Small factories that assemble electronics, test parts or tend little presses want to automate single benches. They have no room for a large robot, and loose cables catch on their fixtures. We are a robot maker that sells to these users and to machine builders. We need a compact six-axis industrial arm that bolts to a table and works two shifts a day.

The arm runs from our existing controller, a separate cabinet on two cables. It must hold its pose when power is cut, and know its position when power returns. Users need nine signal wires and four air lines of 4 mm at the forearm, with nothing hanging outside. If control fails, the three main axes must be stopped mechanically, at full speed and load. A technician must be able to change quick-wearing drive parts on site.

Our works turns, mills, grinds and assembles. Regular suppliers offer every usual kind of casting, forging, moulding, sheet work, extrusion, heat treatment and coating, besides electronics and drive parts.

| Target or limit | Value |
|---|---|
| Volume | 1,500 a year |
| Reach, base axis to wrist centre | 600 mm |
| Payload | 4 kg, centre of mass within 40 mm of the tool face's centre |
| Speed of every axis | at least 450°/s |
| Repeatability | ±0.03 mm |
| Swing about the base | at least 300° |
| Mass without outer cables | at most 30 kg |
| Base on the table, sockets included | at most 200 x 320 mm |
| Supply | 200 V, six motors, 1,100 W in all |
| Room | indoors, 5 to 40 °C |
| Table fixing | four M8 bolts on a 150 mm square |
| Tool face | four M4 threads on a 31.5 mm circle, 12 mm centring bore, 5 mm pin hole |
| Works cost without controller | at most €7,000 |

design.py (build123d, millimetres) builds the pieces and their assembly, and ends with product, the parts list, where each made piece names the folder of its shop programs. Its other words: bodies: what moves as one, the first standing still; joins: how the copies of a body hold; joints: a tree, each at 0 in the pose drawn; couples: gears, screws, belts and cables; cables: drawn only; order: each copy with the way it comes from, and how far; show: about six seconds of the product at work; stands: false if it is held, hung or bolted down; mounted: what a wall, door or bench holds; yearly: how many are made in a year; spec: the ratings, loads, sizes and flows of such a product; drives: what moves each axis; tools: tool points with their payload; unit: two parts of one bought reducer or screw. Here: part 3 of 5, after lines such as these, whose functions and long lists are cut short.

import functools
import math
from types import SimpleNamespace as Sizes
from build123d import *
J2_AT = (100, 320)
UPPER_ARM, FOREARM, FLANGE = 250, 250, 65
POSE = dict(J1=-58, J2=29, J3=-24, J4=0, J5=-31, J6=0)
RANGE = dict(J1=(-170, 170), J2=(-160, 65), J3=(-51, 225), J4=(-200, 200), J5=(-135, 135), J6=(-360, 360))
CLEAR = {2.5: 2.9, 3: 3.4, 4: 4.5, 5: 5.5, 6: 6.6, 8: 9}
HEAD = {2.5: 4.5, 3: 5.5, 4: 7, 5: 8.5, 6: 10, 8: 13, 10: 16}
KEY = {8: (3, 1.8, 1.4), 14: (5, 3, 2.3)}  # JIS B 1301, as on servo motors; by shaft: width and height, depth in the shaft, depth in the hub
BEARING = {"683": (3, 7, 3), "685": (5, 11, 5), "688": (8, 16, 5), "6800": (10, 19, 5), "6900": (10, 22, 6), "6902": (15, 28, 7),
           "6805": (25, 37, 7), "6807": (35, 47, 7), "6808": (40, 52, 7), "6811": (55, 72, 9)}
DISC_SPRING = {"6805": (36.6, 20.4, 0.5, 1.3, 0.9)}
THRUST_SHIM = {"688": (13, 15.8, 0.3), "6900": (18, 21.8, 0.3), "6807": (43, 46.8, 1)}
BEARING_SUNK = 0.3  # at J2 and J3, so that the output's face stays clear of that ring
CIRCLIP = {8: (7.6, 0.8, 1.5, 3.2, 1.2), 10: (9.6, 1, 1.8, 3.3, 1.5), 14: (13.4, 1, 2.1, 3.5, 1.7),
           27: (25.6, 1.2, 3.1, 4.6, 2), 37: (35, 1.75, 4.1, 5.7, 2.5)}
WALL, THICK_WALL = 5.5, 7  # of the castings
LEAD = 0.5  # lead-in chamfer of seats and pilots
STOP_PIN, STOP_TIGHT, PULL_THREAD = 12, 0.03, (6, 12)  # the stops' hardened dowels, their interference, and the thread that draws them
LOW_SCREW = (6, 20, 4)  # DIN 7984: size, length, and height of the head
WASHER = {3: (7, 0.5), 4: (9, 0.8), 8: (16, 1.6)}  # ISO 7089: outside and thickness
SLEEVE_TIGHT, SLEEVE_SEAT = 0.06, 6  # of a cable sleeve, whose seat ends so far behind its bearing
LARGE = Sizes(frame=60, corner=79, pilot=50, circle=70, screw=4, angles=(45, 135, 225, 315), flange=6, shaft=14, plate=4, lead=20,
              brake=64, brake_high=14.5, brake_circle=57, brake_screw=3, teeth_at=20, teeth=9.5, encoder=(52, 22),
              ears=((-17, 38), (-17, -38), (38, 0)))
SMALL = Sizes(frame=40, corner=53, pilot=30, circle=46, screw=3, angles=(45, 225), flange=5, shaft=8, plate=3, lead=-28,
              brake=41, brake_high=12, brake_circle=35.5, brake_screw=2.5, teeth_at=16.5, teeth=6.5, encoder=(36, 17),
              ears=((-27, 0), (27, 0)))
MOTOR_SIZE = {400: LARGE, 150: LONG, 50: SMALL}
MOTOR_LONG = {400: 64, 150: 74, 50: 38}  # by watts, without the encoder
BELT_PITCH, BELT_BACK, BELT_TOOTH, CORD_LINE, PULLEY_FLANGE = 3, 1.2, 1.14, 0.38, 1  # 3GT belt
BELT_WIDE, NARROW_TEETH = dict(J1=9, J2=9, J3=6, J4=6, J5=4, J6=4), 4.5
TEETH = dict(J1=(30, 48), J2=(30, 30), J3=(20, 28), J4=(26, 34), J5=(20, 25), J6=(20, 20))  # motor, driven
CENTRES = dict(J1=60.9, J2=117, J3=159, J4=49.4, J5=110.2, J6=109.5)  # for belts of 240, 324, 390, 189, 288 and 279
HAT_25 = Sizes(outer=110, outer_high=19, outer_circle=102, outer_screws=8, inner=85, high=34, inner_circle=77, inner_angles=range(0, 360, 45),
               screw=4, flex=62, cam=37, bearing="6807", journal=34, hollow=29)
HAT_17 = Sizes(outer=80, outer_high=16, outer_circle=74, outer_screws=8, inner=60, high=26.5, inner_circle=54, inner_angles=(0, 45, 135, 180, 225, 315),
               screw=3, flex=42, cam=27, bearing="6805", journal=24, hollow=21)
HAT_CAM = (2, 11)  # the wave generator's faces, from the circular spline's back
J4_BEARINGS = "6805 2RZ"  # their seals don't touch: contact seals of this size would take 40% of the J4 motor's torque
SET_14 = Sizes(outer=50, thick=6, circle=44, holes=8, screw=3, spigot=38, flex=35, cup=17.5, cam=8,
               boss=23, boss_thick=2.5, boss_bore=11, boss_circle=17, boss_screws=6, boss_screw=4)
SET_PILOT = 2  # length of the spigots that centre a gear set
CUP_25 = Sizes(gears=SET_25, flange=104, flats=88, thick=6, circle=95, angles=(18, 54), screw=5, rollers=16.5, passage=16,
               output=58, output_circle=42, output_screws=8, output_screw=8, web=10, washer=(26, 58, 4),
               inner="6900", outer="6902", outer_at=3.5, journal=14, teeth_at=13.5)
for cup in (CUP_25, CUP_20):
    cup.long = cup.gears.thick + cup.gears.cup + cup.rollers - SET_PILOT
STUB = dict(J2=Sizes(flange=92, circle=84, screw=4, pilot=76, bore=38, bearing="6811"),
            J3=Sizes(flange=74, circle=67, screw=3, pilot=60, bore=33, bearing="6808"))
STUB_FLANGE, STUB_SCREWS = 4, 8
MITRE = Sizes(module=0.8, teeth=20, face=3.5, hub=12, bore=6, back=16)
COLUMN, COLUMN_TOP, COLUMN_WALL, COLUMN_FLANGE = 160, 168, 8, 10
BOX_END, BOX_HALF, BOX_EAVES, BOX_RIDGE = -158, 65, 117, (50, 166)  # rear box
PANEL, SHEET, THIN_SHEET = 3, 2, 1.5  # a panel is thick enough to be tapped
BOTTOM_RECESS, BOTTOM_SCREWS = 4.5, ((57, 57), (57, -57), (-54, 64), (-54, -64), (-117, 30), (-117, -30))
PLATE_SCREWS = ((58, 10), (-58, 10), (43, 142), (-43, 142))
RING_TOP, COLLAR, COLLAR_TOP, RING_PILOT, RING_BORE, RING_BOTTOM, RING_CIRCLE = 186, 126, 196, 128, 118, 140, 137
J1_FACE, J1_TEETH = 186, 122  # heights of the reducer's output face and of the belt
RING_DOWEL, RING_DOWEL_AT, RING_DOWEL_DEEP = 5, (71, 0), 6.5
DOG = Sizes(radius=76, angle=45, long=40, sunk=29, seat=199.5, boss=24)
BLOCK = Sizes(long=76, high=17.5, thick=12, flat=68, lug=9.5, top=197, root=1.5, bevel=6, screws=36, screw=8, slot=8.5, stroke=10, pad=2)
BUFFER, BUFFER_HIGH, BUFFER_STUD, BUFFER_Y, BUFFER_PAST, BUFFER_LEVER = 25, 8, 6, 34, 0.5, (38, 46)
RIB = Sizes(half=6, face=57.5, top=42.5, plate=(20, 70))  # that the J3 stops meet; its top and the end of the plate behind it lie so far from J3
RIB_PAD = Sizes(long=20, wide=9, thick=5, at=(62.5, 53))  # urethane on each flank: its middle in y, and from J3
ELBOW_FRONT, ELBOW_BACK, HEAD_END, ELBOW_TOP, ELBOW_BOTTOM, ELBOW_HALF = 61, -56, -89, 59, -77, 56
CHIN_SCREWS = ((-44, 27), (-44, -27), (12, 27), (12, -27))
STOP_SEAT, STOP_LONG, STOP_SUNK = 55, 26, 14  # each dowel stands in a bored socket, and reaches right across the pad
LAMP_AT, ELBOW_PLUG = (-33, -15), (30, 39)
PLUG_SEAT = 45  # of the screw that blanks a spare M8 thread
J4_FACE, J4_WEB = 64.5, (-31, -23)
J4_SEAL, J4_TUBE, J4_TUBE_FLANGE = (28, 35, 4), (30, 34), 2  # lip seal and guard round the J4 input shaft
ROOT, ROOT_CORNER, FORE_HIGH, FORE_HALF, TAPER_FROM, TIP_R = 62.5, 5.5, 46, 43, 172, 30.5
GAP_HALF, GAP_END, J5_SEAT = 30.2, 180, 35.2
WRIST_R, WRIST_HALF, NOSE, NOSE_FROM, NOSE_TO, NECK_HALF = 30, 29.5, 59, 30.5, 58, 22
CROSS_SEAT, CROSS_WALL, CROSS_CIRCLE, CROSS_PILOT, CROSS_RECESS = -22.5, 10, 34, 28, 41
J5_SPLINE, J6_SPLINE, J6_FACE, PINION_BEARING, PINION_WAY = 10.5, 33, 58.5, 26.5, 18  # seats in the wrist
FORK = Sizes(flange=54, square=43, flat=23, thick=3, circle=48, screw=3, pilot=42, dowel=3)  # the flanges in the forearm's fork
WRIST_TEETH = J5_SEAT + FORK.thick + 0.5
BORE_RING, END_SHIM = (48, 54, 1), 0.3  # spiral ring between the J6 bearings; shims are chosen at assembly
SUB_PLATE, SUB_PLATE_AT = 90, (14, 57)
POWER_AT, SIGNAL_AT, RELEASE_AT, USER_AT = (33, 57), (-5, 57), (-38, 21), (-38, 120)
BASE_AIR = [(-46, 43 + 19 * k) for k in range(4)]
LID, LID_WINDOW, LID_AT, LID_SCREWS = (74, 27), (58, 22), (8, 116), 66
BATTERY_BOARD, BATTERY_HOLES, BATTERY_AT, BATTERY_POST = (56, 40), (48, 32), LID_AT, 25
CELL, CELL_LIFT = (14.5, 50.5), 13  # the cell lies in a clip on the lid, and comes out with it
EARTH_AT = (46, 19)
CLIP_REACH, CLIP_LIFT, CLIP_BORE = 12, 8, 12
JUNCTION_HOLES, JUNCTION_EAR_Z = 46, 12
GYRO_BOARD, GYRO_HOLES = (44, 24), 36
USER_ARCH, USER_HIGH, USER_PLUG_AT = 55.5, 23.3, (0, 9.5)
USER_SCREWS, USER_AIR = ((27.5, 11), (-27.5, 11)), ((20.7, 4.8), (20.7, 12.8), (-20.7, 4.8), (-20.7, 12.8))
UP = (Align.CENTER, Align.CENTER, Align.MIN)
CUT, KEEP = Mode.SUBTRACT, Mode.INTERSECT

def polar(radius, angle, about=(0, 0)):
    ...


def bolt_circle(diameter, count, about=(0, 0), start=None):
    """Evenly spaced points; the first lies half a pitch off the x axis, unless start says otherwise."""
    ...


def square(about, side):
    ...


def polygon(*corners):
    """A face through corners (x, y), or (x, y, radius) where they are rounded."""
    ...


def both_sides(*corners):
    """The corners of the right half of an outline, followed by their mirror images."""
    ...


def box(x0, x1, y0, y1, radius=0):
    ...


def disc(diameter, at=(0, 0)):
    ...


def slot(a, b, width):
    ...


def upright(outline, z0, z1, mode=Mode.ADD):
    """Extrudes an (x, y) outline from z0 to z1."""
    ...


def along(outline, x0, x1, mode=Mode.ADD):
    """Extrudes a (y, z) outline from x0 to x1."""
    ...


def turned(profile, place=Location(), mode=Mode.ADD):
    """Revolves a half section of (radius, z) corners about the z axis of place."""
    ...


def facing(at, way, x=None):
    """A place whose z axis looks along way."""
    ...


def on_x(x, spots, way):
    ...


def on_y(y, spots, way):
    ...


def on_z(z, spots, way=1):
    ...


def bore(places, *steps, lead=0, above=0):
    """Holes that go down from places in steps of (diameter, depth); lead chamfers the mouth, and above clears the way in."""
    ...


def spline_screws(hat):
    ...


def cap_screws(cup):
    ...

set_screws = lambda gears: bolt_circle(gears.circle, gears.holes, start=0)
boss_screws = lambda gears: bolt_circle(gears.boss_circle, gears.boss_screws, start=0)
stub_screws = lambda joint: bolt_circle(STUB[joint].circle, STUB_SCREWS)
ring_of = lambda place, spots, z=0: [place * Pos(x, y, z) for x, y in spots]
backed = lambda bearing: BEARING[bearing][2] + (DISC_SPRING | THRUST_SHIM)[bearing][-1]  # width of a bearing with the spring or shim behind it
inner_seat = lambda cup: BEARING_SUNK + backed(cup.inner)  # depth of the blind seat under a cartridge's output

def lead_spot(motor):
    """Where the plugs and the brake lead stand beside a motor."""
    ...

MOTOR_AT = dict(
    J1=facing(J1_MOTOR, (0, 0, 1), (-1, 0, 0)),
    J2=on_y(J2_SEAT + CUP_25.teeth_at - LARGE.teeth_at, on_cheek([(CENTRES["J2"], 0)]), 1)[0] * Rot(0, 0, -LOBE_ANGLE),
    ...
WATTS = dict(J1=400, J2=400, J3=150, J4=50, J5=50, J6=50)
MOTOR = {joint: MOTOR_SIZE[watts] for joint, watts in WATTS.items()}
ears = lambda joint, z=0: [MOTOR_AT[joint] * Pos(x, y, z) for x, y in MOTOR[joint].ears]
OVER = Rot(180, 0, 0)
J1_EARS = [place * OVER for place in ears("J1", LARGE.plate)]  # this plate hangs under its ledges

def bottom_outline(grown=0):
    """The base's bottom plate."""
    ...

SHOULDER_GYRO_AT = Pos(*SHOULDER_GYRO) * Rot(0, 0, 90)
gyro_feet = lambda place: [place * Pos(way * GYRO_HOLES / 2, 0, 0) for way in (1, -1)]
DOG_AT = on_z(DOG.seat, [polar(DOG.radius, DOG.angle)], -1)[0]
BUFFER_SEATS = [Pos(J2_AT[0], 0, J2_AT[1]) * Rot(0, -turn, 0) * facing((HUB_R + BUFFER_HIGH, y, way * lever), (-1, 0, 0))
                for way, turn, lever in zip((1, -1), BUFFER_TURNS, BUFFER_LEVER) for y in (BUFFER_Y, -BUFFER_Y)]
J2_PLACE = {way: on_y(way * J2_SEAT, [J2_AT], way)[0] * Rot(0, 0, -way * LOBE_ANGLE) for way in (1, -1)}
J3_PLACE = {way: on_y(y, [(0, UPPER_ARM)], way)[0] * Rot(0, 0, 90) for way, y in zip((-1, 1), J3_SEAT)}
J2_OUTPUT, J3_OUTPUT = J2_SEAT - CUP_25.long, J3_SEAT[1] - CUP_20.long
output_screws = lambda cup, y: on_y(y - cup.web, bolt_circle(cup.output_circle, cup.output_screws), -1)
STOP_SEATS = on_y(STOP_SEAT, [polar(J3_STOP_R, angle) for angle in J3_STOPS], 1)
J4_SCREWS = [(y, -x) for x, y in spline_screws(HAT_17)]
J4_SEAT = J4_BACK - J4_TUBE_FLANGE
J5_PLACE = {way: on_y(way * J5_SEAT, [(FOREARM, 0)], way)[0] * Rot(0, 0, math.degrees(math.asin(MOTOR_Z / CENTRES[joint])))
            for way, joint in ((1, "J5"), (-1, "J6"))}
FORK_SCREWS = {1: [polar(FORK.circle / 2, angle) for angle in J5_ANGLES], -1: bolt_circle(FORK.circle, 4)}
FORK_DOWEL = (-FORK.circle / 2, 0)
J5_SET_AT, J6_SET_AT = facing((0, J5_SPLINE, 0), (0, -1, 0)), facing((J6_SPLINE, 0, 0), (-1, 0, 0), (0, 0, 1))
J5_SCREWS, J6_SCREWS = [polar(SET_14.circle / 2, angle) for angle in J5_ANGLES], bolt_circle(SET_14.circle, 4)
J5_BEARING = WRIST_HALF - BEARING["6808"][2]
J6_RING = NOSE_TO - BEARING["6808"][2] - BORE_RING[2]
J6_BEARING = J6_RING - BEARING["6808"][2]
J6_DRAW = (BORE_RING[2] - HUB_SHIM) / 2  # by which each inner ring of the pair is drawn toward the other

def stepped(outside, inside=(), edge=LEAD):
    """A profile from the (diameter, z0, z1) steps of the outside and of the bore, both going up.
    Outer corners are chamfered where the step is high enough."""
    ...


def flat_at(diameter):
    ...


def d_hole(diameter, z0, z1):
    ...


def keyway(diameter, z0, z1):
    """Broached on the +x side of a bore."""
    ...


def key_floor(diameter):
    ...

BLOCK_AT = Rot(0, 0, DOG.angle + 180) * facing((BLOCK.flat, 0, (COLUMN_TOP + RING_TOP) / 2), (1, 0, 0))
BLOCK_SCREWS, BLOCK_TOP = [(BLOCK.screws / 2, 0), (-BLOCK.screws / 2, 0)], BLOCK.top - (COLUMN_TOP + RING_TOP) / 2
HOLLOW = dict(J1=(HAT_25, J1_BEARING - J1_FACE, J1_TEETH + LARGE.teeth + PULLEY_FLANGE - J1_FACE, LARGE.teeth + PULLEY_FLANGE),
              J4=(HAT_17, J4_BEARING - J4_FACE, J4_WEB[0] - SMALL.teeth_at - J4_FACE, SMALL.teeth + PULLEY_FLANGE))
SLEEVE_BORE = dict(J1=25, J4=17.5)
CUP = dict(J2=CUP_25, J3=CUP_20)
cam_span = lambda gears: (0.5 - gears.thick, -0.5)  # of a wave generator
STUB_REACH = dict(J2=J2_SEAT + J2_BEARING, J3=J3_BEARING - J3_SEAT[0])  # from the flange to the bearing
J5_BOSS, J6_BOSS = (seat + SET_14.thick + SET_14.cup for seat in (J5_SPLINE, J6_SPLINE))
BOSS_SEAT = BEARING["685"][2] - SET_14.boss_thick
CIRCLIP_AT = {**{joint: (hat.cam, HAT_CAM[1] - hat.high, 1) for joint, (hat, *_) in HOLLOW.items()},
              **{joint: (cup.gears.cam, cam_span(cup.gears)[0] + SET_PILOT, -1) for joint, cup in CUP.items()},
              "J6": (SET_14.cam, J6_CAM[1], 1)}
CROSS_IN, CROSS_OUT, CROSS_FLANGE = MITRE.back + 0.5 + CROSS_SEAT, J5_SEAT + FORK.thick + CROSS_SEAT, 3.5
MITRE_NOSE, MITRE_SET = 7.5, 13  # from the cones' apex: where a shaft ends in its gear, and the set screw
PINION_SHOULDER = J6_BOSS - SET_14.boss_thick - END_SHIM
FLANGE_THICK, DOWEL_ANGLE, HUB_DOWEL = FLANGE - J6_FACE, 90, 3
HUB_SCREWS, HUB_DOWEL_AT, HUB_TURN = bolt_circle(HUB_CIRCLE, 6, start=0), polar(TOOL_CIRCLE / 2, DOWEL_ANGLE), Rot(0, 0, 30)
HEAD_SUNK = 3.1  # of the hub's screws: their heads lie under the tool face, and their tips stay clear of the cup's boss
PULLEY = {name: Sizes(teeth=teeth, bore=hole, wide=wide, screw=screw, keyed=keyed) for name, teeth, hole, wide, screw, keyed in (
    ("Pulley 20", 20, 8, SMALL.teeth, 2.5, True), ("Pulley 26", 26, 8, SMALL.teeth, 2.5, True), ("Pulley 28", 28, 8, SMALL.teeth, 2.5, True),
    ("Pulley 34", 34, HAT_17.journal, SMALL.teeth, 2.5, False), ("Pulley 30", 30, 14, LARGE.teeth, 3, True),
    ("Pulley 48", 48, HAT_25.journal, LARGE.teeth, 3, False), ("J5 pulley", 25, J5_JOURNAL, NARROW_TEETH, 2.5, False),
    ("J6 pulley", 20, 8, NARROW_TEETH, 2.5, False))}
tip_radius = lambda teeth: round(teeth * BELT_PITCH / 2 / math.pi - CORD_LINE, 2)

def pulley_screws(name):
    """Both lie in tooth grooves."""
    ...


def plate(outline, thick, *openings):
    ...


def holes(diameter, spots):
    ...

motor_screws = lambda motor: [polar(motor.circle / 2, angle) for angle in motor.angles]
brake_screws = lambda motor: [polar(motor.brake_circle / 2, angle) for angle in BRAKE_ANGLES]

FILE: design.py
def make_bottom_plate():
    return plate(bottom_outline(), SHEET, *holes(CLEAR[4], BOTTOM_SCREWS))


def make_chin_plate():
    return plate(box(-52, 20, -34, 34, 5), THIN_SHEET, *holes(CLEAR[3], CHIN_SCREWS))


DSUB_HOLES, SOCKET_HOLES, SMALL_SOCKET_HOLES = 25, 26, 15  # D-sub size E; square flanges of the round sockets
dsub_screws = lambda at, angle=0: bolt_circle(DSUB_HOLES, 2, at, angle)
dsub_cutout = lambda at, angle=0: Pos(*at) * Rot(0, 0, angle) * box(-9.8, 9.8, -5.3, 5.3, 2)
lid_outline = lambda size: Pos(*LID_AT) * box(-size[0] / 2, size[0] / 2, -size[1] / 2, size[1] / 2, 4)
SUB_PLATE_SCREWS = bolt_circle(SUB_PLATE - 9, 4, SUB_PLATE_AT)
LID_HOLES = [(LID_AT[0] + way * LID_SCREWS / 2, LID_AT[1]) for way in (1, -1)]
BATTERY_FEET = [(x * BATTERY_HOLES[0] / 2, y * BATTERY_HOLES[1] / 2) for x in (1, -1) for y in (1, -1)]
BATTERY_POSTS = [(BATTERY_AT[0] + x, BATTERY_AT[1] + y) for x, y in BATTERY_FEET]


def make_connector_plate():
    outline = polygon(*both_sides((BOX_HALF - 0.5, 3, 3), (BOX_HALF - 0.5, BOX_EAVES, 20), (54, 149, 4)))
    return plate(outline, PANEL, disc(SUB_PLATE - 18, SUB_PLATE_AT), lid_outline(LID_WINDOW), dsub_cutout(USER_AT, 90), disc(13, RELEASE_AT),
                 *holes(CLEAR[4], PLATE_SCREWS), *holes(5, BASE_AIR),
                 *holes(2.5, square(RELEASE_AT, SMALL_SOCKET_HOLES)[::2]),
                 *holes(3, SUB_PLATE_SCREWS + LID_HOLES + BATTERY_POSTS + dsub_screws(USER_AT, 90)), disc(4, EARTH_AT))


def make_sub_plate():
    sockets = (POWER_AT, SIGNAL_AT)
    return plate(disc(SUB_PLATE, SUB_PLATE_AT), PANEL, *holes(25, sockets), *holes(CLEAR[3], SUB_PLATE_SCREWS),
                 *holes(3, [spot for at in sockets for spot in square(at, SOCKET_HOLES)]))


def make_battery_lid():
    return plate(lid_outline(LID), SHEET, *holes(CLEAR[3], LID_HOLES), disc(3, LID_AT))


def make_user_plate():
    with BuildSketch() as arch:
        add(disc(2 * USER_ARCH, (0, USER_HIGH - USER_ARCH)))
        add(box(-FORE_HALF + 1, FORE_HALF - 1, 0.3, USER_HIGH + 1), mode=KEEP)
    return plate(arch.face(), PANEL, dsub_cutout(USER_PLUG_AT), *holes(3, dsub_screws(USER_PLUG_AT)), *holes(5, USER_AIR),
                 *holes(CLEAR[3], USER_SCREWS))


BOARD = 1.6


def make_gyro_board():
    x, y = GYRO_BOARD[0] / 2, GYRO_BOARD[1] / 2
    return plate(box(-x, x, -y, y), BOARD, *holes(3.2, [(GYRO_HOLES / 2, 0), (-GYRO_HOLES / 2, 0)]))


def make_battery_board():
    x, y = BATTERY_BOARD[0] / 2, BATTERY_BOARD[1] / 2
    return plate(box(-x, x, -y, y), BOARD, *holes(3.2, BATTERY_FEET))



def ring(inner, outer, z0, z1, mode=Mode.ADD):
    turned([(inner / 2, z0), (outer / 2, z0), (outer / 2, z1), (inner / 2, z1)], mode=mode)


def hex_socket(across_flats, z0, z1):
    upright(polygon(*bolt_circle(across_flats / math.cos(math.pi / 6), 6)), z0, z1, CUT)


def shank(size, length):
    return [(0, -length), (size * 0.38, -length), (size / 2, size * 0.12 - length), (size / 2, 0)]


def make_cap_screw(size, length):
    r = HEAD[size] / 2
    with BuildPart() as screw:
        turned([*shank(size, length), (r, 0), (r, size * 0.9), (r - size * 0.09, size), (0, size)])
        hex_socket({2.5: 2, 3: 2.5, 8: 6, 10: 8}.get(size, size - 1), size * 0.45, size)
    return screw.part


def make_low_screw():
    """Its low head lets the J4 reducer's screws and the J4 motor's leads pass."""
    size, length, high = LOW_SCREW
    r = HEAD[size] / 2
    with BuildPart() as screw:
        turned([*shank(size, length), (r, 0), (r, high - 0.4), (r - 0.4, high), (0, high)])
        hex_socket(4, 1, high)
    return screw.part


def make_cover_screw(size, length):
    """A cap screw with a captive washer, whose underside lies on z = 0."""
    outside, thick = WASHER[size]
    with BuildPart() as screw:
        add(Pos(0, 0, thick) * make_cap_screw(size, length))
        upright(disc(outside), 0, thick)
    return screw.part


def make_button_screw(size, length):
    r, high = size * 0.95, size * 0.55
    with BuildPart() as screw:
        turned([*shank(size, length), (r, 0), (r, high * 0.15), (r * 0.9, high * 0.4), (r * 0.4, high), (0, high)])
        hex_socket(size / 2 + 0.5, high * 0.4, high)
    return screw.part


def make_set_screw(size, length):
    with BuildPart() as screw:
        turned([*shank(size, length), (0, 0)])
        hex_socket(size / 2, -1.5, 0)
    return screw.part


def make_bearing_ring(name, inner):
    """In the large thin-section sizes the row of balls, which holds the two rings together, is drawn as a ridge on the inner one."""
    hole, outside, wide = BEARING[name]
    parting, ball = round(hole + 0.32 * (outside - hole), 1), round(0.15 * (outside - hole), 1)
    with BuildPart() as piece:
        ring(*(hole, parting) if inner else (parting + 0.2, outside), 0, wide)
        if hole >= 25:
            rollers(parting / 2 + 0.1 * (not inner), wide / 2, ball, Mode.ADD if inner else CUT)
    return piece.part


def make_o_ring(hole):
    with BuildPart() as seal:
        Torus(hole / 2 + 0.75, 0.75)
    return seal.part


def make_washer(hole, outside, thick):
    with BuildPart() as washer:
        ring(hole, outside, 0, thick)
    return washer.part


def make_circlip(shaft):
    """As it sits in its groove, with its lugs away from the shaft's flat."""
    groove, thick, back, lug, hole = CIRCLIP[shaft]
    eyes = [(-(groove + lug) / 2 + 0.5, side * (lug + 1) / 2) for side in (1, -1)]
    with BuildPart() as circlip:
        with BuildSketch():
            add([disc(groove + 1.5 * back, (back / 4, 0)), *holes(lug, eyes)])
            add([disc(groove), box(-shaft, 0, -0.7, 0.7), *holes(hole, eyes)], mode=CUT)
        extrude(amount=thick)
    return circlip.part


def make_stator(watts):
    """Servo motor's case, with the plug for its phases and its brake."""
    motor, long = MOTOR_SIZE[watts], MOTOR_LONG[watts]
    half, y = motor.frame / 2, lead_spot(motor)[1]
    with BuildPart() as case:
        upright(box(-half, half, -half, half), -long, 0)
        upright(disc(motor.corner), -long, 0, KEEP)
        for x, v in bolt_circle(motor.circle, 4):
            upright(slot((x, v), (2 * x, 2 * v), HEAD[motor.screw] + 1), -long, -motor.flange, CUT)
        bore(on_z(0, motor_screws(motor)), (CLEAR[motor.screw], motor.flange))
        upright(disc(motor.pilot), 0, 2.5)
        upright(box(half - 6, half + 8.5, y - 5, y + 5, 1), 2 - long, 14 - long)
        turned([(0, -long), (motor.shaft / 2 + 0.05, -long), (motor.shaft / 2 + 0.05, 6 - long), (half * 0.55 + 0.3, 6 - long),
                (half * 0.55 + 0.3, -9), (motor.shaft / 2 + 0.05, -9), (motor.shaft / 2 + 0.05, 3), (0, 3)], mode=CUT)
    return case.part


def make_rotor(watts):
    motor, long = MOTOR_SIZE[watts], MOTOR_LONG[watts]
    end = motor.teeth_at + motor.teeth
    with BuildPart() as rotor:
        turned(stepped([(motor.shaft, -long - 8, 6.2 - long), (motor.frame * 0.55, 6.2 - long, -9.2), (motor.shaft, -9.2, end)]))
        wide, floor = KEY[motor.shaft][0], key_floor(motor.shaft)
        upright(box(floor, floor + wide, -wide / 2, wide / 2), motor.plate + 0.5, end)  # its key, for brake and pulley
    return rotor.part


def make_encoder(watts):
    motor, long = MOTOR_SIZE[watts], MOTOR_LONG[watts]
    (diameter, high), y = motor.encoder, lead_spot(motor)[1]
    with BuildPart() as encoder:
        turned([(0, -long - high), (diameter / 2, -long - high, 3), (diameter / 2, -long), (0, -long)])
        upright(box(0, motor.frame / 2 + 7, y - 4, y + 4, 1), -long - 12, -long - 3)
        upright(disc(motor.shaft + 1), -long - 9, -long, CUT)
    return encoder.part


def make_brake(motor):
    """Magnet body, armature and end plate of a spring-applied brake."""
    high, sunk = motor.brake_high, BRAKE_SUNK[motor.brake_screw]
    with BuildPart() as brake:
        ring(1.5 * motor.shaft + 1, motor.brake, 0, high)
        ring(motor.shaft + 4, motor.brake * 0.7 + 1, high - 4.2, high - 1.8, CUT)
        bore(on_z(high, brake_screws(motor)), (HEAD[motor.brake_screw] + 2, sunk), (CLEAR[motor.brake_screw], high))
    return brake.part


BRAKE_SUNK = {2.5: 4.5, 3: 6}


def make_brake_disc(motor):
    high = motor.brake_high
    with BuildPart() as hub:
        upright(disc(1.5 * motor.shaft + 0.5), 0.5, high - 0.5)
        upright(disc(motor.brake * 0.7), high - 4.1, high - 1.9)
        upright(disc(motor.shaft), 0, high, CUT)
        keyway(motor.shaft, 0, high)
    return hub.part


def rollers(radius, z, size, mode=Mode.ADD):
    """The raceway of a crossed roller bearing."""
    turned([(radius - size, z), (radius, z - size), (radius + size, z), (radius, z + size)], mode=mode)


def make_hat_flexspline(hat):
    """Flexspline, bolted to the outer ring of the crossed roller bearing."""
    r, flex = hat.inner / 2 + 0.1, hat.flex / 2
    with BuildPart() as piece:
        turned([(hat.outer / 2, -0.4), (hat.outer / 2 - 0.4, 0), (r - 2, 0), (r - 2, -1.5), (flex - 0.6, -1.5),
                (flex - 0.6, 2 - hat.high), (flex + 0.4, 2 - hat.high), (flex + 0.4, 11 - hat.high),
                (flex, 12 - hat.high), (flex, -2.1), (r, -2.1), (r, -hat.outer_high), (hat.outer / 2, -hat.outer_high)])
        rollers(r, -hat.outer_high / 2 - 2, 3.1, CUT)
        bore(on_z(0, bolt_circle(hat.outer_circle, hat.outer_screws)), (CLEAR[hat.screw], hat.outer_high))
    return piece.part


def make_hat_circular_spline(hat):
    r, flex = hat.inner / 2, hat.flex / 2
    with BuildPart() as piece:
        turned([(flex + 0.5, -hat.high), (r - 0.4, -hat.high), (r, 0.4 - hat.high), (r, -4), (flex + 2, -4),
                (flex + 2, 11 - hat.high), (flex + 0.5, 11 - hat.high)])
        rollers(r, -hat.outer_high / 2 - 2, 3)
        bore(on_z(-hat.high, spline_screws(hat), -1), (hat.screw, TAP_DEEP))
    return piece.part


TAP_DEEP = 10  # of the threads in bought units


def cam(flex, z0, z1):
    """A wave generator's cam and its thin ball bearing."""
    r = flex / 2 - 0.65
    upright(disc(2 * r), z0, z1)
    for z in (z0, z1):
        ring(2 * r - 7, 2 * r - 2.5, z - 1.5, z + 1.5, CUT)


def make_hat_wave_generator(hat):
    with BuildPart() as piece:
        cam(hat.flex, *[z - hat.high for z in HAT_CAM])
        d_hole(hat.cam, -hat.high, 0)
    return piece.part


def make_circular_spline(gears):
    inner = gears.flex + 1
    with BuildPart() as piece:
        turned(stepped([(gears.spigot, -gears.thick - SET_PILOT, -gears.thick), (gears.outer, -gears.thick, 0)],
                       [(inner, -gears.thick - SET_PILOT, 0)], 0.3))
        bore(on_z(0, set_screws(gears)), (CLEAR[gears.screw], gears.thick))
    return piece.part


def make_flexspline(gears):
    r, face = gears.flex / 2, -gears.thick - gears.cup
    floor = face + gears.boss_thick
    with BuildPart() as piece:
        turned([(gears.boss_bore / 2, face), (gears.boss / 2, face), (gears.boss / 2, floor - 0.6), (r, floor - 0.6), (r, -gears.thick - 1),
                (r + 0.4, -gears.thick), (r + 0.4, -0.5), (r - 0.6, -0.5), (r - 0.6, floor), (gears.boss_bore / 2, floor)])
        bore(on_z(floor, boss_screws(gears)), (CLEAR[gears.boss_screw], gears.boss_thick))
    return piece.part


def make_wave_generator(gears):
    with BuildPart() as piece:
        cam(gears.flex, *cam_span(gears))
        d_hole(gears.cam, -gears.thick, 0)
    return piece.part


def make_output_outer_ring(cup):
    """A crossed roller bearing with its seal, as sold for the gear set; its output face lies on z = 0."""
    gears, r = cup.gears, cup.output / 2 + 0.1
    with BuildPart() as piece:
        turned([(r, 2.5), (gears.outer / 2 - 0.4, 2.5), (gears.outer / 2, 2.9), (gears.outer / 2, cup.rollers), (gears.spigot / 2, cup.rollers),
                (gears.spigot / 2, cup.rollers + SET_PILOT), (gears.flex / 2 + 0.7, cup.rollers + SET_PILOT),
                (gears.flex / 2 + 0.7, cup.rollers), (r, cup.rollers)])
        rollers(r, cup.rollers / 2 + 1, 3.1, CUT)
        bore(on_z(cup.rollers, set_screws(gears)), (gears.screw, TAP_DEEP))
    return piece.part


def make_output_inner_ring(cup):
    gears = cup.gears
    with BuildPart() as piece:
        turned(stepped([(cup.output, 0, cup.rollers), (gears.boss_bore, cup.rollers, cup.rollers + SET_PILOT)],
                       [(cup.passage, 0, cup.rollers + SET_PILOT)], 0.3))
        rollers(cup.output / 2, cup.rollers / 2 + 1, 3)
        bore(on_z(0, bolt_circle(cup.output_circle, cup.output_screws), -1), (cup.output_screw, TAP_DEEP + 2))
        bore(on_z(cup.rollers, boss_screws(gears)), (gears.boss_screw, TAP_DEEP))
    return piece.part


def make_disc_spring(bearing):
    """As fitted, with its inner rim on z = 0."""
    outside, hole, thick, _, high = DISC_SPRING[bearing]
    with BuildPart() as spring:
        turned([(hole / 2, 0), (outside / 2, high - thick), (outside / 2, high), (hole / 2, thick)])
    return spring.part


def make_lip_seal():
    hole, outside, wide = J4_SEAL
    with BuildPart() as seal:
        turned([(outside / 2, 0), (outside / 2, wide), (outside / 2 - 1, wide), (outside / 2 - 1, 1.2), (hole / 2 + 1.3, 1.2),
                (hole / 2 + 1, wide - 0.5), (hole / 2, wide - 1), (hole / 2 + 0.5, 0)])
    return seal.part


def make_key(shaft, long):
    wide = KEY[shaft][0]
    with BuildPart() as key:
        upright(box(-wide / 2, wide / 2, -wide / 2, wide / 2), 0, long)
    return key.part


def make_dowel(size, long):
    with BuildPart() as dowel:
        turned(stepped([(size, 0, long)], edge=0.3))
    return dowel.part


def make_belt(joint):
    """From the motor's pulley at the origin to the driven one along x."""
    (near, far), reach, wide = map(tip_radius, TEETH[joint]), CENTRES[joint], BELT_WIDE[joint]
    angle = math.degrees(math.acos((near - far) / reach))

    def loop(grown):
        a, b = polar(near + grown, angle), polar(far + grown, angle, (reach, 0))
        with BuildLine(mode=Mode.PRIVATE) as rim:
            Line(b, a)
            ThreePointArc(a, (-near - grown, 0), (a[0], -a[1]))
            Line((a[0], -a[1]), (b[0], -b[1]))
            ThreePointArc((b[0], -b[1]), (reach + far + grown, 0), b)
        return Face(Wire(rim.edges()))

    start = polar(near + 0.9 - BELT_TOOTH, angle)
    runs = range(12, int(reach) - 12, BELT_PITCH)
    with BuildPart() as belt:
        upright(loop(BELT_BACK), 0, wide)
        upright(loop(0), 0, wide, CUT)
        with Locations(*[(x, way * y) for x, y in (polar(run, angle - 90, start) for run in runs) for way in (1, -1)]):
            Cylinder(0.9, wide, align=UP)  # teeth, on the free runs only
    return belt.part


def make_mitre_gear():
    """The apex of its pitch cone is the origin, and its hub lies up the z axis. A tooth stands on +x."""
    m, r = MITRE.module, MITRE.module * MITRE.teeth / 2
    cone = r * math.sqrt(2)
    toe, base = 1 - MITRE.face / cone, cone * math.cos(math.radians(20))
    involute = lambda radius: math.tan(a := math.acos(min(base / radius, 1))) - a
    half = lambda h: (cone + h) * ((math.pi * m / 4 - 0.05) / cone + involute(cone) - involute(cone + h))
    flank = [(h, half(h)) for h in (-1.5 * m, -0.7 * m, 0, 0.5 * m, 0.95 * m)]
    heel = [Vector(r + h * math.sqrt(0.5), way * y, r - h * math.sqrt(0.5)) for way, side in ((1, flank), (-1, flank[::-1])) for h, y in side]
    root = (r - 1.25 * m * math.sqrt(0.5), r + 1.25 * m * math.sqrt(0.5))
    with BuildPart() as tooth:
        loft([Face(Wire.make_polygon([p * size for p in heel])) for size in (toe, 1)], ruled=True)
    with BuildPart() as gear:
        turned([(MITRE.bore / 2, root[1] * toe + 0.6), (root[0] * toe - 0.7, root[1] * toe + 0.6),
                (root[0] * toe - 0.05, root[1] * toe - 0.06), (root[0] + 0.05, root[1] + 0.06),
                (MITRE.hub / 2, root[1] + 1.5), (MITRE.hub / 2, MITRE.back), (MITRE.bore / 2, MITRE.back)])
        with PolarLocations(0, MITRE.teeth):
            add(tooth.part)
        bore([facing((MITRE.hub / 2, 0, MITRE_SET), (1, 0, 0))], (3, MITRE.hub / 2))
    return gear.part


def make_stop_pad():
    with BuildPart() as pad:
        upright(box(-RIB_PAD.wide / 2, RIB_PAD.wide / 2, -RIB_PAD.long / 2, RIB_PAD.long / 2), 0, RIB_PAD.thick)
    return pad.part


def make_pull_dowel(long):
    """Its threaded end is up; the flat that lets the air out of a blind socket is left out"""
    with BuildPart() as dowel:
        turned(stepped([(STOP_PIN, 0, long)]))
        bore([Pos(0, 0, long)], PULL_THREAD, lead=LEAD)
    return dowel.part


def make_block_pad():
    with BuildPart() as pad:
        upright(box(-BLOCK.thick / 2, BLOCK.thick / 2, BLOCK.high / 2 + BLOCK.root, BLOCK_TOP), 0, BLOCK.pad)
    return pad.part


def make_buffer():
    with BuildPart() as buffer:
        turned([*shank(6, BUFFER_STUD), (BUFFER / 2, 0), (BUFFER / 2, BUFFER_HIGH, 1), (0, BUFFER_HIGH)])
    return buffer.part


def make_belt_label():
    with BuildPart() as label:
        upright(box(-25, 25, -12.5, 12.5, 2), 0, 0.2)
    return label.part


def make_nut(size, across_flats, high):
    with BuildPart() as nut:
        upright(polygon(*bolt_circle(across_flats / math.cos(math.pi / 6), 6, start=0)), 0, high)
        upright(disc(size), 0, high, CUT)
    return nut.part


def make_lamp():
    with BuildPart() as lamp:
        turned([(0, -11), (4, -11), (4, 0), (7, 0), (7, 2), (6.5, 2.5), (0, 2.5)])
    return lamp.part


def make_lamp_lens():
    with BuildPart() as lens:
        turned([(0, 2.5), (5.5, 2.5), (5.5, 9, 5.4), (0, 9)])
    return lens.part


def make_air_fitting():
    """Push-in fitting for 4 mm tube, with a barb behind the plate."""
    with BuildPart() as fitting:
        turned([(1, -7), (1.25, -7), (1.6, -5.5), (1.3, -5.5), (1.3, -3), (2.5, -3), (2.5, 0), (3.7, 0), (3.7, 9),
                (2.8, 9), (2.8, 10.5), (3.5, 10.5), (3.5, 11.5), (2, 11.5), (2, 3), (1, 3)])
    return fitting.part


def make_dsub():
    with BuildPart() as plug:
        upright(box(-15.4, 15.4, -6.2, 6.2, 1), 0, 1)
        upright(box(-9.5, 9.5, -5, 5, 2), -5, 0)
        upright(polygon(*both_sides((7.4, -4, 2), (8.8, 4, 2))), 1, 7)
        bore(on_z(1, dsub_screws((0, 0))), (3.1, 1))
        bore(on_z(7, [(2.75 * k, 1.4) for k in range(-2, 3)] + [(2.75 * (k + 0.5), -1.4) for k in range(-2, 2)]), (1.1, 4))
    return plug.part


def make_socket(hole, spacing, screw, count):
    """A keyed round socket with a square flange."""
    half = spacing / 2 + screw + 0.5
    with BuildPart() as socket:
        upright(box(-half, half, -half, half, 3), 0, 2)
        upright(disc(hole - 0.4), -12, hole * 0.7)
        upright(disc(hole - 4), 4, hole, CUT)
        upright(box(-1, 1, hole / 2 - 3.5, hole / 2 - 1), 4, hole * 0.7)
        bore(on_z(2, square((0, 0), spacing)[::4 // count]), (CLEAR[screw], 2))
    return socket.part


def make_jack_post():
    """It holds a D-sub to its plate, and takes the 4-40 jackscrew of the mating plug."""
    with BuildPart() as post:
        upright(polygon(*bolt_circle(5.4, 6)), 0, 5.5)
        upright(disc(3), -PANEL - 1, 0)
        bore([Pos(0, 0, 5.5)], (2.85, 4.5))
    return post.part


# Plugs that go onto the backs of the sockets: diameter and length. The user cable's passes the J4 sleeve.
BACK_PLUG = dict(Trunk=(23, 10), User=(8.5, 6))


def make_back_plug(kind):
    diameter, long = BACK_PLUG[kind]
    with BuildPart() as plug:
        turned(stepped([(diameter, 0, long)]))
        upright(box(-1, 1, diameter / 2 - 1, diameter / 2 + 0.6), 0, long - 2)
    return plug.part


# A power and a signal connector lie side by side in each link, and the harness passes along x: (from y, to y, height)
JUNCTION_LONG, JUNCTION = 26, dict(Power=(-19, 8, 19), Signal=(11.5, 19, 17))
JUNCTION_PORT = dict(power=(-6.5, 5), motor=(-13, 13), lamp=(3, 13), signal=(15.2, 4), encoder=(15.2, 10), gyro=(15.2, 14.5))


def make_junction(kind):
    """A mated pair of keyed plugs with strain reliefs, in a holder that is screwed down by its foot or by its ear."""
    (near, far, high), long = JUNCTION[kind], JUNCTION_LONG
    middle, hole = (near + far) / 2, math.copysign(JUNCTION_HOLES / 2, near)
    ear = sorted((middle, hole + math.copysign(3.2, hole)))
    with BuildPart() as block:
        along(box(near, far, 0, high, 1), -long / 2, long / 2)
        upright(box(-4, 4, *ear, 2), 0, 3)
        along(box(*ear, JUNCTION_EAR_Z - 3.5, JUNCTION_EAR_Z + 3.5, 2), -long / 2, 3 - long / 2)
        bore([Pos(0, hole, 3)], (CLEAR[3], 3))
        bore(on_x(-long / 2, [(hole, JUNCTION_EAR_Z)], -1), (CLEAR[3], 3))
    return block.part


def make_cell():
    diameter, long = CELL
    with BuildPart() as cell:
        along(disc(diameter, (0, CELL_LIFT)), -long / 2, long / 2)
    return cell.part


def make_cell_clip():
    r = CELL[0] / 2
    with BuildPart() as clip:
        along(disc(2 * r + 2.4, (0, CELL_LIFT)), -8, 8)
        along(box(-4.5, 4.5, 0, 7), -8, 8)
        along(disc(2 * r, (0, CELL_LIFT)), -8, 8, CUT)
        along(box(1 - r, r - 1, CELL_LIFT, 30), -8, 8, CUT)
        bore([Pos(0, 0, 7)], (6.2, 5), (CLEAR[3], 7))
    return clip.part


def make_clip():
    """P-clip: its screw stands at the origin, and the harness passes along x."""
    with BuildPart() as clip:
        along(disc(CLIP_BORE + 2.5, (-CLIP_REACH, CLIP_LIFT)), -4, 4)
        upright(box(-4, 4, -CLIP_REACH + 1, 4.5, 1), 0, 2)
        along(disc(CLIP_BORE, (-CLIP_REACH, CLIP_LIFT)), -4, 4, CUT)
        bore([Pos(0, 0, 2)], (CLEAR[3], 2))
    return clip.part


def make_tie(loop):
    with BuildPart() as tie:
        ring(loop, loop + 2, -1.8, 1.8)
        upright(box(loop / 2 + 0.5, loop / 2 + 4.5, -2.5, 2.5), -2.5, 2.5)
    return tie.part


GRIP_LONG, GRIP_SQUEEZE = 8, 0.5


def make_harness_grip():
    """A split rubber bush, which the J4 sleeve squeezes round all nine lines; its holes are drawn as one"""
    with BuildPart() as grip:
        ring(14.4, SLEEVE_BORE["J4"] + GRIP_SQUEEZE, -GRIP_LONG, 0)
    return grip.part


def make_post(long, stud):
    """Hexagon spacer, male and female."""
    with BuildPart() as post:
        upright(polygon(*bolt_circle(6.3, 6)), 0, long)
        upright(disc(3), -stud, 0)
        bore([Pos(0, 0, long)], (3, 7))
    return post.part


# ---- The links' frames, each turned by its joint's angle. The base's front points along -y.

FRAME = {"base": Rot(0, 0, -90)}
FRAME["shoulder"] = FRAME["base"] * Rot(0, 0, POSE["J1"])
FRAME["upper arm"] = FRAME["shoulder"] * Pos(J2_AT[0], 0, J2_AT[1]) * Rot(0, -POSE["J2"], 0)
FRAME["elbow"] = FRAME["upper arm"] * Pos(0, 0, UPPER_ARM) * Rot(0, -POSE["J3"], 0)
FRAME["forearm"] = FRAME["elbow"] * Rot(POSE["J4"], 0, 0)
FRAME["wrist"] = FRAME["forearm"] * Pos(FOREARM, 0, 0) * Rot(0, -POSE["J5"], 0)
FRAME["flange"] = FRAME["wrist"] * Pos(FLANGE, 0, 0) * Rot(POSE["J6"], 0, 0)
LINKS = list(FRAME)
B, S, U, E, F, W, T = FRAME.values()

spot = lambda place, *at: [round(v, 4) for v in (place * Pos(*at or (0, 0, 0))).position]
way = lambda place, *axis: [round(v, 6) for v in (place * Pos(*axis or (0, 0, 1))).position - place.position]

lift = lambda places, by: [place * Pos(0, 0, by) for place in places]
inside = lambda frame, places: [frame * place for place in places]

# ---- Where every copy sits, in the order in which it is fitted. Screws in the drives and stops get medium thread locker,
# the plugs and air fittings thread sealant, and every joint face of a grease room liquid gasket.
# The 6808 and 6811 outer rings get retaining compound, and so do the inner rings of the 6808 at J5 and of the 683, and the wave generators,
# so that none rocks on its flat. Each gear set is centred to 0.015 in the play of its pilots before its screws are tightened. Torques, in N m:
#   on metal, into the castings: 1.3 (M3), 3 (M4) and 6 (M5), which their threads bear twice over;
#   output screws of J2 and J3, on their washer rings: 25 (M8) and 11 (M6), which hold 2.2 and 2.4 times the peak torque by friction;
#   J1 stop block, on a dry flat: 32 (M8), which sets the force at which it slips;
#   cover screws: 0.45 (M4) and 0.2 (M3), or 12 MPa under their washers; a nylon patch locks them, for liquid locker cracks ABS;
#   clips, connectors and boards: 0.2.

PLACES, BODIES, JOINS, ORDER = {}, {link: [] for link in LINKS}, [], [[]]


def place_copy(piece, body, place):
    PLACES.setdefault(piece, []).append(place)
    BODIES.setdefault(body, []).append(name := f"{piece}-{len(PLACES[piece])}")
    return name


def step(names, direction, travel):
    ORDER[-1].append({"put": names, **({"from": direction, "travel": travel} if ORDER[-1] else {})})
    return names


def fit(piece, body, place, side=1, travel=40):
    """One copy, which comes along its own z axis, from above (1) or below (-1)."""
    return step([place_copy(piece, body, place)], way(place, 0, 0, side), travel)[0]


def fit_all(piece, body, places, travel=40):
    return step([place_copy(piece, body, place) for place in places], way(places[0]), travel)


def fit_unit(parts, place, side=1, travel=40):
    """The (piece, body) parts of one bought unit."""
    return step([place_copy(piece, body, place) for piece, body in parts], way(place, 0, 0, side), travel)


def fit_bearing(name, inner_body, outer_body, place, side=1, travel=40):
    return fit_unit([(f"Bearing {name} inner", inner_body), (f"Bearing {name} outer", outer_body)], place, side, travel)


def by_path(*moves):
    """The last step goes round a corner; the moves lead from its place outward."""
    ORDER[-1][-1] = {"put": ORDER[-1][-1]["put"], "path": list(moves)}


def press(*pairs):
    JOINS.extend([a, b, "press"] for a, b in pairs)


def begin_group():
    ORDER.append([])


def end_group(name, direction, travel):
    steps = ORDER.pop()
    ORDER[-1].append({"group": name, "steps": steps})
    step([f"@{name}"], direction, travel)


PARTS = {joint: {} for joint in RANGE}  # the copies that each drive train names
CARRIER = dict(J1="base", J2="shoulder", J3="upper arm", J4="elbow", J5="forearm", J6="forearm")  # the link that each motor lies in
# Each reducer's frame, with z along its input shaft
GEAR_AT = dict(J1=B * Pos(0, 0, J1_FACE), J2=S * J2_PLACE[1], J3=U * J3_PLACE[1], J4=E * facing((J4_FACE, 0, 0), (1, 0, 0), (0, 0, -1)),
               J5=F * J5_PLACE[1], J6=W * J6_SET_AT)
CROSS_AT = W * facing((0, 0, 0), (0, -1, 0))


def fit_pulley(name, body, place, side=1):
    """The set screws are the longest that stay under the belt's teeth."""
    sizes, wheel = PULLEY[name], fit(name, body, place, side, 15)
    first = key_floor(sizes.bore) + KEY[sizes.bore][0] if sizes.keyed else flat_at(sizes.bore)
    for seat, tip in zip(pulley_screws(name), (first, sizes.bore / 2)):
        length = max(n for n in (2.5, 3, 4, 5) if tip + n < tip_radius(sizes.teeth) - 1.2)
        fit(f"Set screw M{sizes.screw}x{length}", body, place * seat * Pos(0, 0, tip + length), travel=12)
    return wheel


def fit_circlip(joint, shaft_at):
    diameter, face, side = CIRCLIP_AT[joint]
    fit(f"Circlip {diameter}", f"{joint} input", shaft_at * facing((0, 0, face), (0, 0, side)), travel=60)


def fit_motor(joint, driven):
    """Motor, plate, brake and pulley are built on the bench; the belt goes on last, and the plate is slid to tension it."""
    motor, link, watts, parts = MOTOR[joint], CARRIER[joint], WATTS[joint], PARTS[joint]
    at, rotor, size = FRAME[link] * MOTOR_AT[joint], f"{joint} motor", "Large" if MOTOR[joint] is LARGE else "Small"
    begin_group()
    parts["stator"], parts["rotor"], _ = fit_unit([(f"Motor {watts} W stator", link), (f"Motor {watts} W rotor", rotor),
                                                   (f"Motor {watts} W encoder", link)], at)
    fit(f"{'Forearm' if link == 'forearm' else size} motor plate", link, at)
    heads = [place * OVER for place in ring_of(at, motor_screws(motor), -motor.flange)]
    fit_all(f"Screw M{motor.screw}x{motor.flange + motor.plate}", link, heads, 100)
    fit_unit([(f"{size} brake", link), (f"{size} brake disc", rotor)], at * Pos(0, 0, motor.plate))
    fit_all("Screw M3x12" if motor is LARGE else "Screw M2.5x10", link,
            ring_of(at, brake_screws(motor), motor.plate + motor.brake_high - BRAKE_SUNK[motor.brake_screw]))
    parts["driver"] = fit_pulley(f"Pulley {TEETH[joint][0]}", rotor, at * Pos(0, 0, motor.teeth_at))
    end_group(f"{joint} motor", way(at, 0, 0, -1 if joint == "J1" else 1), 150)
    fit_all("Screw M4x10", link, inside(FRAME[link], lift(J1_EARS, motor.plate) if joint == "J1" else ears(joint, motor.plate)))
    toward = (at.inverse() * driven).position
    belt_at = at * Pos(0, 0, motor.teeth_at + 0.25) * Rot(0, 0, math.degrees(math.atan2(toward.Y, toward.X)))
    parts["belt"] = place_copy(f"{joint} belt", link, belt_at)
    # The belt is endless: it is hooked behind the driven pulley's flange and slid onto the motor's pulley
    ORDER[-1].append({"put": [parts["belt"]], "in_place": "wound"})


def fit_hollow_gear(joint, fixed, moving, link_copy):
    """Sleeve, shim or spring, and hat-type reducer go onto the link that they turn. The wave generator and both bearings are pressed onto
    the hollow shaft on the bench, with its other end on the anvil, and slide in with it; so does the J4 guard tube, which lies between them."""
    hat, bearing_at, _, _ = HOLLOW[joint]
    at, shaft, parts, wide = GEAR_AT[joint], f"{joint} input", PARTS[joint], BEARING[hat.bearing][2]
    out = at * Rot(0, 0, POSE[joint])
    parts["sleeve"] = fit(f"{joint} sleeve", moving, out, -1, 20)
    fit(f"{joint} shim" if hat.bearing in THRUST_SHIM else f"Disc spring {hat.bearing}", moving, at * Pos(0, 0, backed(hat.bearing) + 0.5) * OVER, travel=150)
    parts["output"] = place_copy(f"{joint} flexspline", moving, out)
    step([parts["output"], place_copy(f"{joint} circular spline", fixed, at)], way(at, 0, 0, -1), 150)
    fit_all(f"Screw M{hat.screw}x{25 if joint == 'J1' else 22}", moving,
            [place * OVER for place in ring_of(out, bolt_circle(hat.outer_circle, hat.outer_screws), -hat.outer_high)])
    begin_group()
    spindle = fit(f"{joint} input shaft", shaft, at)
    parts["generator"] = fit(f"{joint} wave generator", shaft, at, travel=50)
    fit_circlip(joint, at)
    bearing = J4_BEARINGS if joint == "J4" else hat.bearing
    near = fit_bearing(bearing, shaft, moving, at * Pos(0, 0, 0.5))
    if joint == "J4":
        begin_group()
        tube = fit("J4 guard tube", fixed, at * Pos(0, 0, -hat.high))
        press((fit("J4 seal", fixed, at * Pos(0, 0, -hat.high - J4_SEAL[2])), tube))
        end_group("J4 guard tube", way(at, 0, 0, -1), 100)
    far = fit_bearing(bearing, shaft, fixed, at * Pos(0, 0, bearing_at - wide), -1)
    end_group(f"{joint} shaft", way(at, 0, 0, -1), 150)
    press((parts["sleeve"], link_copy), (near[0], spindle), (far[0], spindle), (parts["generator"], spindle))


def fit_cup_gear(joint, fixed, moving, link_copy, output, far_side):
    """The cartridge is built on the bench and goes in from the left. Its output is bolted from the right, through the washer ring;
    then the far bearing is pressed into the link by its outer ring."""
    cup, at, shaft, parts, far = CUP[joint], GEAR_AT[joint], f"{joint} input", PARTS[joint], STUB[joint]
    gears, out = cup.gears, FRAME[moving] * on_y(output, [(0, 0)], 1)[0]
    gears_at, boss_at = at * Pos(0, 0, SET_PILOT), out * Pos(0, 0, cup.rollers)
    fit(f"{joint} shim", moving, out * Pos(0, 0, -inner_seat(cup)), travel=90)
    begin_group()
    step([place_copy(f"{joint} output bearing outer", fixed, at * Pos(0, 0, -cup.long)),
          place_copy(f"{joint} output bearing inner", moving, out)], None, 0)
    parts["output"] = fit(f"{joint} flexspline", moving, boss_at * Pos(0, 0, gears.thick + gears.cup))
    fit_all(f"Screw M{gears.boss_screw}x12", moving, ring_of(boss_at, boss_screws(gears), gears.boss_thick), 50)
    fit(f"{joint} spacer", fixed, gears_at * Pos(0, 0, -gears.thick - gears.cup))
    fit(f"{joint} circular spline", fixed, gears_at)
    begin_group()
    spindle = fit(f"{joint} input shaft", shaft, at)
    parts["generator"] = fit(f"{joint} wave generator", shaft, gears_at, -1, 70)
    fit_circlip(joint, at)
    outer = fit_bearing(cup.outer, shaft, fixed, at * Pos(0, 0, cup.outer_at))
    end_group(f"{joint} shaft", way(at), 70)
    inner = fit_bearing(cup.inner, shaft, moving, at * Pos(0, 0, -cup.long - BEARING_SUNK - BEARING[cup.inner][2]), -1)
    fit(f"{joint} input cap", fixed, at)  # it slides over the outer ring, and its lip holds the shaft that way
    large = cup is CUP_25
    fit_all("Screw M4x45" if large else "Screw M3x40", fixed, ring_of(at, set_screws(gears), cup.thick), 60)
    wide, end = KEY[cup.journal][0], cup.teeth_at + MOTOR[joint].teeth
    fit(f"{joint} key", shaft, at * Pos(key_floor(cup.journal) + wide / 2, 0, cup.teeth_at + wide / 2), travel=15)
    parts["driven"] = fit_pulley(f"Pulley {TEETH[joint][1]}", shaft, at * Pos(0, 0, end) * OVER, -1)
    end_group(f"{joint} reducer", way(at), 90)
    fit_all("Screw M5x14" if large else "Screw M4x12", fixed, ring_of(at, cap_screws(cup), cup.thick))
    fit(f"{joint} washer ring", moving, out * Pos(0, 0, -cup.web) * OVER, travel=140)
    fit_all("Screw M8x25" if large else "Low screw M6x20", moving, inside(FRAME[moving], lift(output_screws(cup, output), cup.washer[2])), 140)
    support = fit_bearing(far.bearing, fixed, moving, far_side * Pos(0, 0, -STUB_REACH[joint]) * OVER, -1)
    press((inner[0], spindle), (outer[0], spindle), (parts["generator"], spindle), (support[1], link_copy))
    fit(f"{joint} stub", fixed, far_side)
    fit_all(f"Screw M{far.screw}x10", fixed, ring_of(far_side, stub_screws(joint), STUB_FLANGE))


def fit_wrist_cup(joint, body, boss_at):
    """The small bearing goes into the carrier or hub, and the cup is screwed on over it; the screws' heads keep its outer ring in.
    boss_at looks into the cup."""
    races = fit_bearing("685", f"{joint} input", body, boss_at * Pos(0, 0, -BOSS_SEAT))
    cup = fit("Gearhead flexspline", body, boss_at * Pos(0, 0, SET_14.thick + SET_14.cup))
    fit_all("Screw M4x6", body, ring_of(boss_at, boss_screws(SET_14), SET_14.boss_thick))
    return races, cup


def fit_nose_bearing(x, side):
    """One of the J6 pair: it slides onto the hub, and is pressed into the nose by its outer ring."""
    rings = [place_copy(f"Bearing 6808 {race}", body, PINION_AT * Pos(0, 0, x + shift))
             for race, body, shift in (("inner", "flange", side * J6_DRAW), ("outer", "wrist", 0))]
    press((step(rings, way(PINION_AT), 40)[1], wrist))


def fit_gyro(link, place):
    fit("Gyro board", link, FRAME[link] * place, travel=90)
    fit_all("Screw M3x6", link, lift(gyro_feet(FRAME[link] * place), BOARD), 90)


def fit_earth(link, place):
    """A tag on a bare boss of the casting, with a screw of its own."""
    fit("Earth tag", link, FRAME[link] * place, travel=60)
    fit("Screw M4x6", link, FRAME[link] * place * Pos(0, 0, 1), travel=60)


def fit_socket(piece, kind, link, place, deep):
    """A socket comes with the plug that latches onto its back, so far behind its flange."""
    step([place_copy(piece, link, place), place_copy(f"{kind} back plug", link, place * Pos(0, 0, -deep) * OVER)], way(place), 40)


def fit_dsub(link, place):
    fit_socket("User plug", "User", link, place, 5)
    fit_all("Jack post", link, ring_of(place, dsub_screws((0, 0)), 1))


def fit_mitre(body, place):
    name = fit("Mitre gear", body, place, -1, 15)
    fit("Set screw M3x3", body, place * facing((flat_at(MITRE.bore) + 3, 0, MITRE_SET), (1, 0, 0)), travel=10)
    return name


# J1
base = fit("Base", "base", B)
begin_group()
shoulder = fit("Shoulder", "shoulder", S)
press((fit("J1 stop dog", "shoulder", S * DOG_AT * Pos(0, 0, -DOG.sunk)), shoulder))
for seat in inside(S, BUFFER_SEATS):
    fit("J2 buffer", "shoulder", seat, travel=20)
fit_hollow_gear("J1", "base", "shoulder", shoulder)
begin_group()
j1_ring = fit("J1 ring", "base", B)
press((fit("Dowel 5x12", "base", B * Pos(*RING_DOWEL_AT, COLUMN_TOP - 6), -1), j1_ring))
begin_group()
block = fit("J1 stop block", "base", B * BLOCK_AT)
for side in (1, -1):
    pad_at = facing((side * BLOCK.lug / 2, 0, BLOCK.thick / 2), (side, 0, 0), (0, 0, -side))
    JOINS.append([fit("J1 stop pad", "base", B * BLOCK_AT * pad_at, travel=10), block, "glue"])
end_group("J1 stop", way(B * BLOCK_AT), 20)
fit_all("Washer M8", "base", ring_of(B * BLOCK_AT, BLOCK_SCREWS, BLOCK.thick))
fit_all("Screw M8x25", "base", ring_of(B * BLOCK_AT, BLOCK_SCREWS, BLOCK.thick + WASHER[BLOCK.screw][1]))
end_group("J1 ring", [0, 0, -1], 90)
fit_all("Screw M4x20", "base", inside(B, on_z(RING_BOTTOM, spline_screws(HAT_25), -1)))
PARTS["J1"]["driven"] = fit_pulley("Pulley 48", "J1 input", B * Pos(0, 0, J1_TEETH + LARGE.teeth) * OVER)
end_group("shoulder", [0, 0, 1], 70)
fit_all("Screw M5x20", "base", inside(B, on_z(COLUMN_TOP - COLUMN_FLANGE, bolt_circle(RING_CIRCLE, 8), -1)), 180)
fit_motor("J1", GEAR_AT["J1"])

# J2
fit_gyro("shoulder", SHOULDER_GYRO_AT)
arm = fit("Upper arm", "upper arm", U, travel=130)
fit_cup_gear("J2", "shoulder", "upper arm", arm, J2_OUTPUT, S * J2_PLACE[-1])
fit_motor("J2", GEAR_AT["J2"])

# J3
for side in (1, -1):
    pad_at = facing((side * RIB.half, RIB_PAD.at[0], UPPER_ARM - RIB_PAD.at[1]), (side, 0, 0))
    JOINS.append([fit("J3 stop pad", "upper arm", U * pad_at, travel=50), arm, "glue"])
begin_group()
elbow = fit("Elbow", "elbow", E)
for seat in inside(E, STOP_SEATS):
    press((fit("J3 stop core", "elbow", seat * Pos(0, 0, -STOP_SUNK)), elbow))
fit("Set screw M8x8", "elbow", E * on_y(PLUG_SEAT, [ELBOW_PLUG], 1)[0])
fit_unit([("Lamp", "elbow"), ("Lamp lens", "elbow")], E * Pos(*LAMP_AT, ELBOW_TOP))
fit("Lamp nut", "elbow", E * Pos(*LAMP_AT, ELBOW_TOP - WALL) * OVER)
by_path(way(E, 0, 0, -6), way(E, -40, 0, 0))
end_group("elbow", way(U), 150)
fit_cup_gear("J3", "upper arm", "elbow", elbow, J3_OUTPUT, U * J3_PLACE[-1])
fit_motor("J3", GEAR_AT["J3"])

# J4
begin_group()
forearm = fit("Forearm", "forearm", F)
fit_hollow_gear("J4", "elbow", "forearm", forearm)
press((fit("Harness grip", "forearm", GEAR_AT["J4"] * Pos(0, 0, BEARING[HAT_17.bearing][2] + SLEEVE_SEAT - 2), travel=15), PARTS["J4"]["sleeve"]))
end_group("forearm", way(E, 1, 0, 0), 130)
fit_all("Screw M3x16", "elbow", inside(E, on_x(J4_SEAT - 7, J4_SCREWS, -1)), 110)
PARTS["J4"]["driven"] = fit_pulley("Pulley 34", "J4 input", GEAR_AT["J4"] * Pos(0, 0, HOLLOW["J4"][2] - SMALL.teeth), -1)
fit_motor("J4", GEAR_AT["J4"])

# J5
begin_group()
wrist = fit("Wrist", "wrist", W)
PARTS["J5"]["output"] = fit("Gearhead circular spline", "wrist", W * J5_SET_AT, -1)
fit_all("Screw M3x12", "wrist", [place * OVER for place in ring_of(W * J5_SET_AT, J5_SCREWS, -SET_14.thick)])
press((fit_bearing("6808", "forearm", "wrist", W * on_y(J5_BEARING, [(0, 0)], 1)[0])[1], wrist))
end_group("wrist", way(F, 1, 0, 0), 70)
J5_SHAFT_AT = GEAR_AT["J5"] * Pos(0, 0, -J5_SEAT)
begin_group()
carrier = fit("J5 carrier", "forearm", GEAR_AT["J5"])
press((fit("Dowel 3x8", "forearm", GEAR_AT["J5"] * Pos(*FORK_DOWEL, FORK.thick - 8)), carrier))
races, _ = fit_wrist_cup("J5", "forearm", J5_SHAFT_AT * Pos(0, 0, J5_BOSS) * OVER)
begin_group()
j5_shaft = fit("J5 input shaft", "J5 input", J5_SHAFT_AT)
PARTS["J5"]["generator"] = fit("Gearhead wave generator", "J5 input", J5_SHAFT_AT * Pos(0, 0, J5_SPLINE) * OVER)
tip = fit_bearing("683", "J5 input", "wrist", J5_SHAFT_AT * Pos(0, 0, J5_SPLINE - 0.5) * OVER)
end_group("J5 shaft", way(J5_SHAFT_AT, 0, 0, -1), 50)
press((races[0], j5_shaft), (tip[0], j5_shaft), (PARTS["J5"]["generator"], j5_shaft))  # the 685's inner ring is backed through the carrier
fit("J5 spacer ring", "J5 input", J5_SHAFT_AT * Pos(0, 0, J5_BOSS + BOSS_SEAT), travel=15)
PARTS["J5"]["driven"] = fit_pulley("J5 pulley", "J5 input", J5_SHAFT_AT * Pos(0, 0, WRIST_TEETH + NARROW_TEETH) * OVER, -1)
end_group("J5 carrier", way(GEAR_AT["J5"]), 50)
fit_all("Screw M3x8", "forearm", ring_of(GEAR_AT["J5"], FORK_SCREWS[1], FORK.thick))
fit_motor("J5", GEAR_AT["J5"])

# J6
PINION_AT, HUB_AT, TOOL_AT = W * facing((0, 0, 0), (1, 0, 0), (0, 0, 1)), *[T * facing((x - FLANGE, 0, 0), (1, 0, 0)) for x in (J6_BOSS, J6_FACE)]
fit("Gearhead circular spline", "wrist", GEAR_AT["J6"], -1)
fit_all("Button screw M3x12", "wrist", [place * OVER for place in ring_of(GEAR_AT["J6"], J6_SCREWS, -SET_14.thick)])
# On the bench the wave generator is turned into the cup. Hub and pinion then slide into the open nose by hand, centred by the 6900,
# and are turned until the cup's teeth drop into the spline. Only when the gear turns evenly are the two 6808 pressed in over the hub.
begin_group()
hub = fit("J6 hub", "flange", HUB_AT)
press((fit("Dowel 3x8", "flange", HUB_AT * Pos(*HUB_DOWEL_AT, 0)), hub))
races, PARTS["J6"]["output"] = fit_wrist_cup("J6", "flange", HUB_AT * HUB_TURN * OVER)
press((races[1], hub))
begin_group()
pinion_shaft = fit("Pinion shaft", "J6 input", PINION_AT)
PARTS["J6"]["generator"] = fit("Gearhead wave generator", "J6 input", GEAR_AT["J6"], -1)
fit_circlip("J6", PINION_AT)
races = fit_bearing("6900", "J6 input", "wrist", PINION_AT * Pos(0, 0, PINION_BEARING), -1)
press((races[0], pinion_shaft), (PARTS["J6"]["generator"], pinion_shaft))
pinion = fit_mitre("J6 input", PINION_AT)
fit("Pinion shim", "J6 input", PINION_AT * Pos(0, 0, PINION_SHOULDER), travel=15)
end_group("pinion", way(PINION_AT, 0, 0, -1), 40)
end_group("J6 hub", way(PINION_AT), 70)
fit_nose_bearing(J6_BEARING, 1)
ORDER[-1].append({"put": [place_copy("Spiral ring", "wrist", PINION_AT * Pos(0, 0, J6_RING))], "in_place": "wound"})
fit("Hub shim", "flange", PINION_AT * Pos(0, 0, J6_RING + J6_DRAW))
fit_nose_bearing(J6_RING + BORE_RING[2], -1)
fit("Flange shim", "flange", PINION_AT * Pos(0, 0, NOSE_TO - J6_DRAW))
tool_flange = fit("Tool flange", "flange", TOOL_AT)
fit_all("Screw M3x5", "flange", ring_of(TOOL_AT, HUB_SCREWS, FLANGE_THICK - HEAD_SUNK))
HOUSING_AT = CROSS_AT * Pos(0, 0, -CROSS_SEAT)
begin_group()
fit("Cross housing", "wrist", HOUSING_AT)
fit("Wrist O-ring", "wrist", HOUSING_AT * Pos(0, 0, CROSS_IN / 2), -1, 10)
MESHED = CROSS_AT * Rot(0, 0, 180 / MITRE.teeth)
begin_group()  # both 688 are pressed onto the shaft by their inner rings, one from each side of the housing's shoulder
cross_shaft = fit("Cross shaft", "J6 cross shaft", MESHED)
near = fit_bearing("688", "J6 cross shaft", "wrist", HOUSING_AT * Pos(0, 0, CROSS_IN))
end_group("cross spindle", way(CROSS_AT, 0, 0, -1), 40)
far = fit_bearing("688", "J6 cross shaft", "wrist", HOUSING_AT * Pos(0, 0, CROSS_OUT - BEARING["688"][2]))
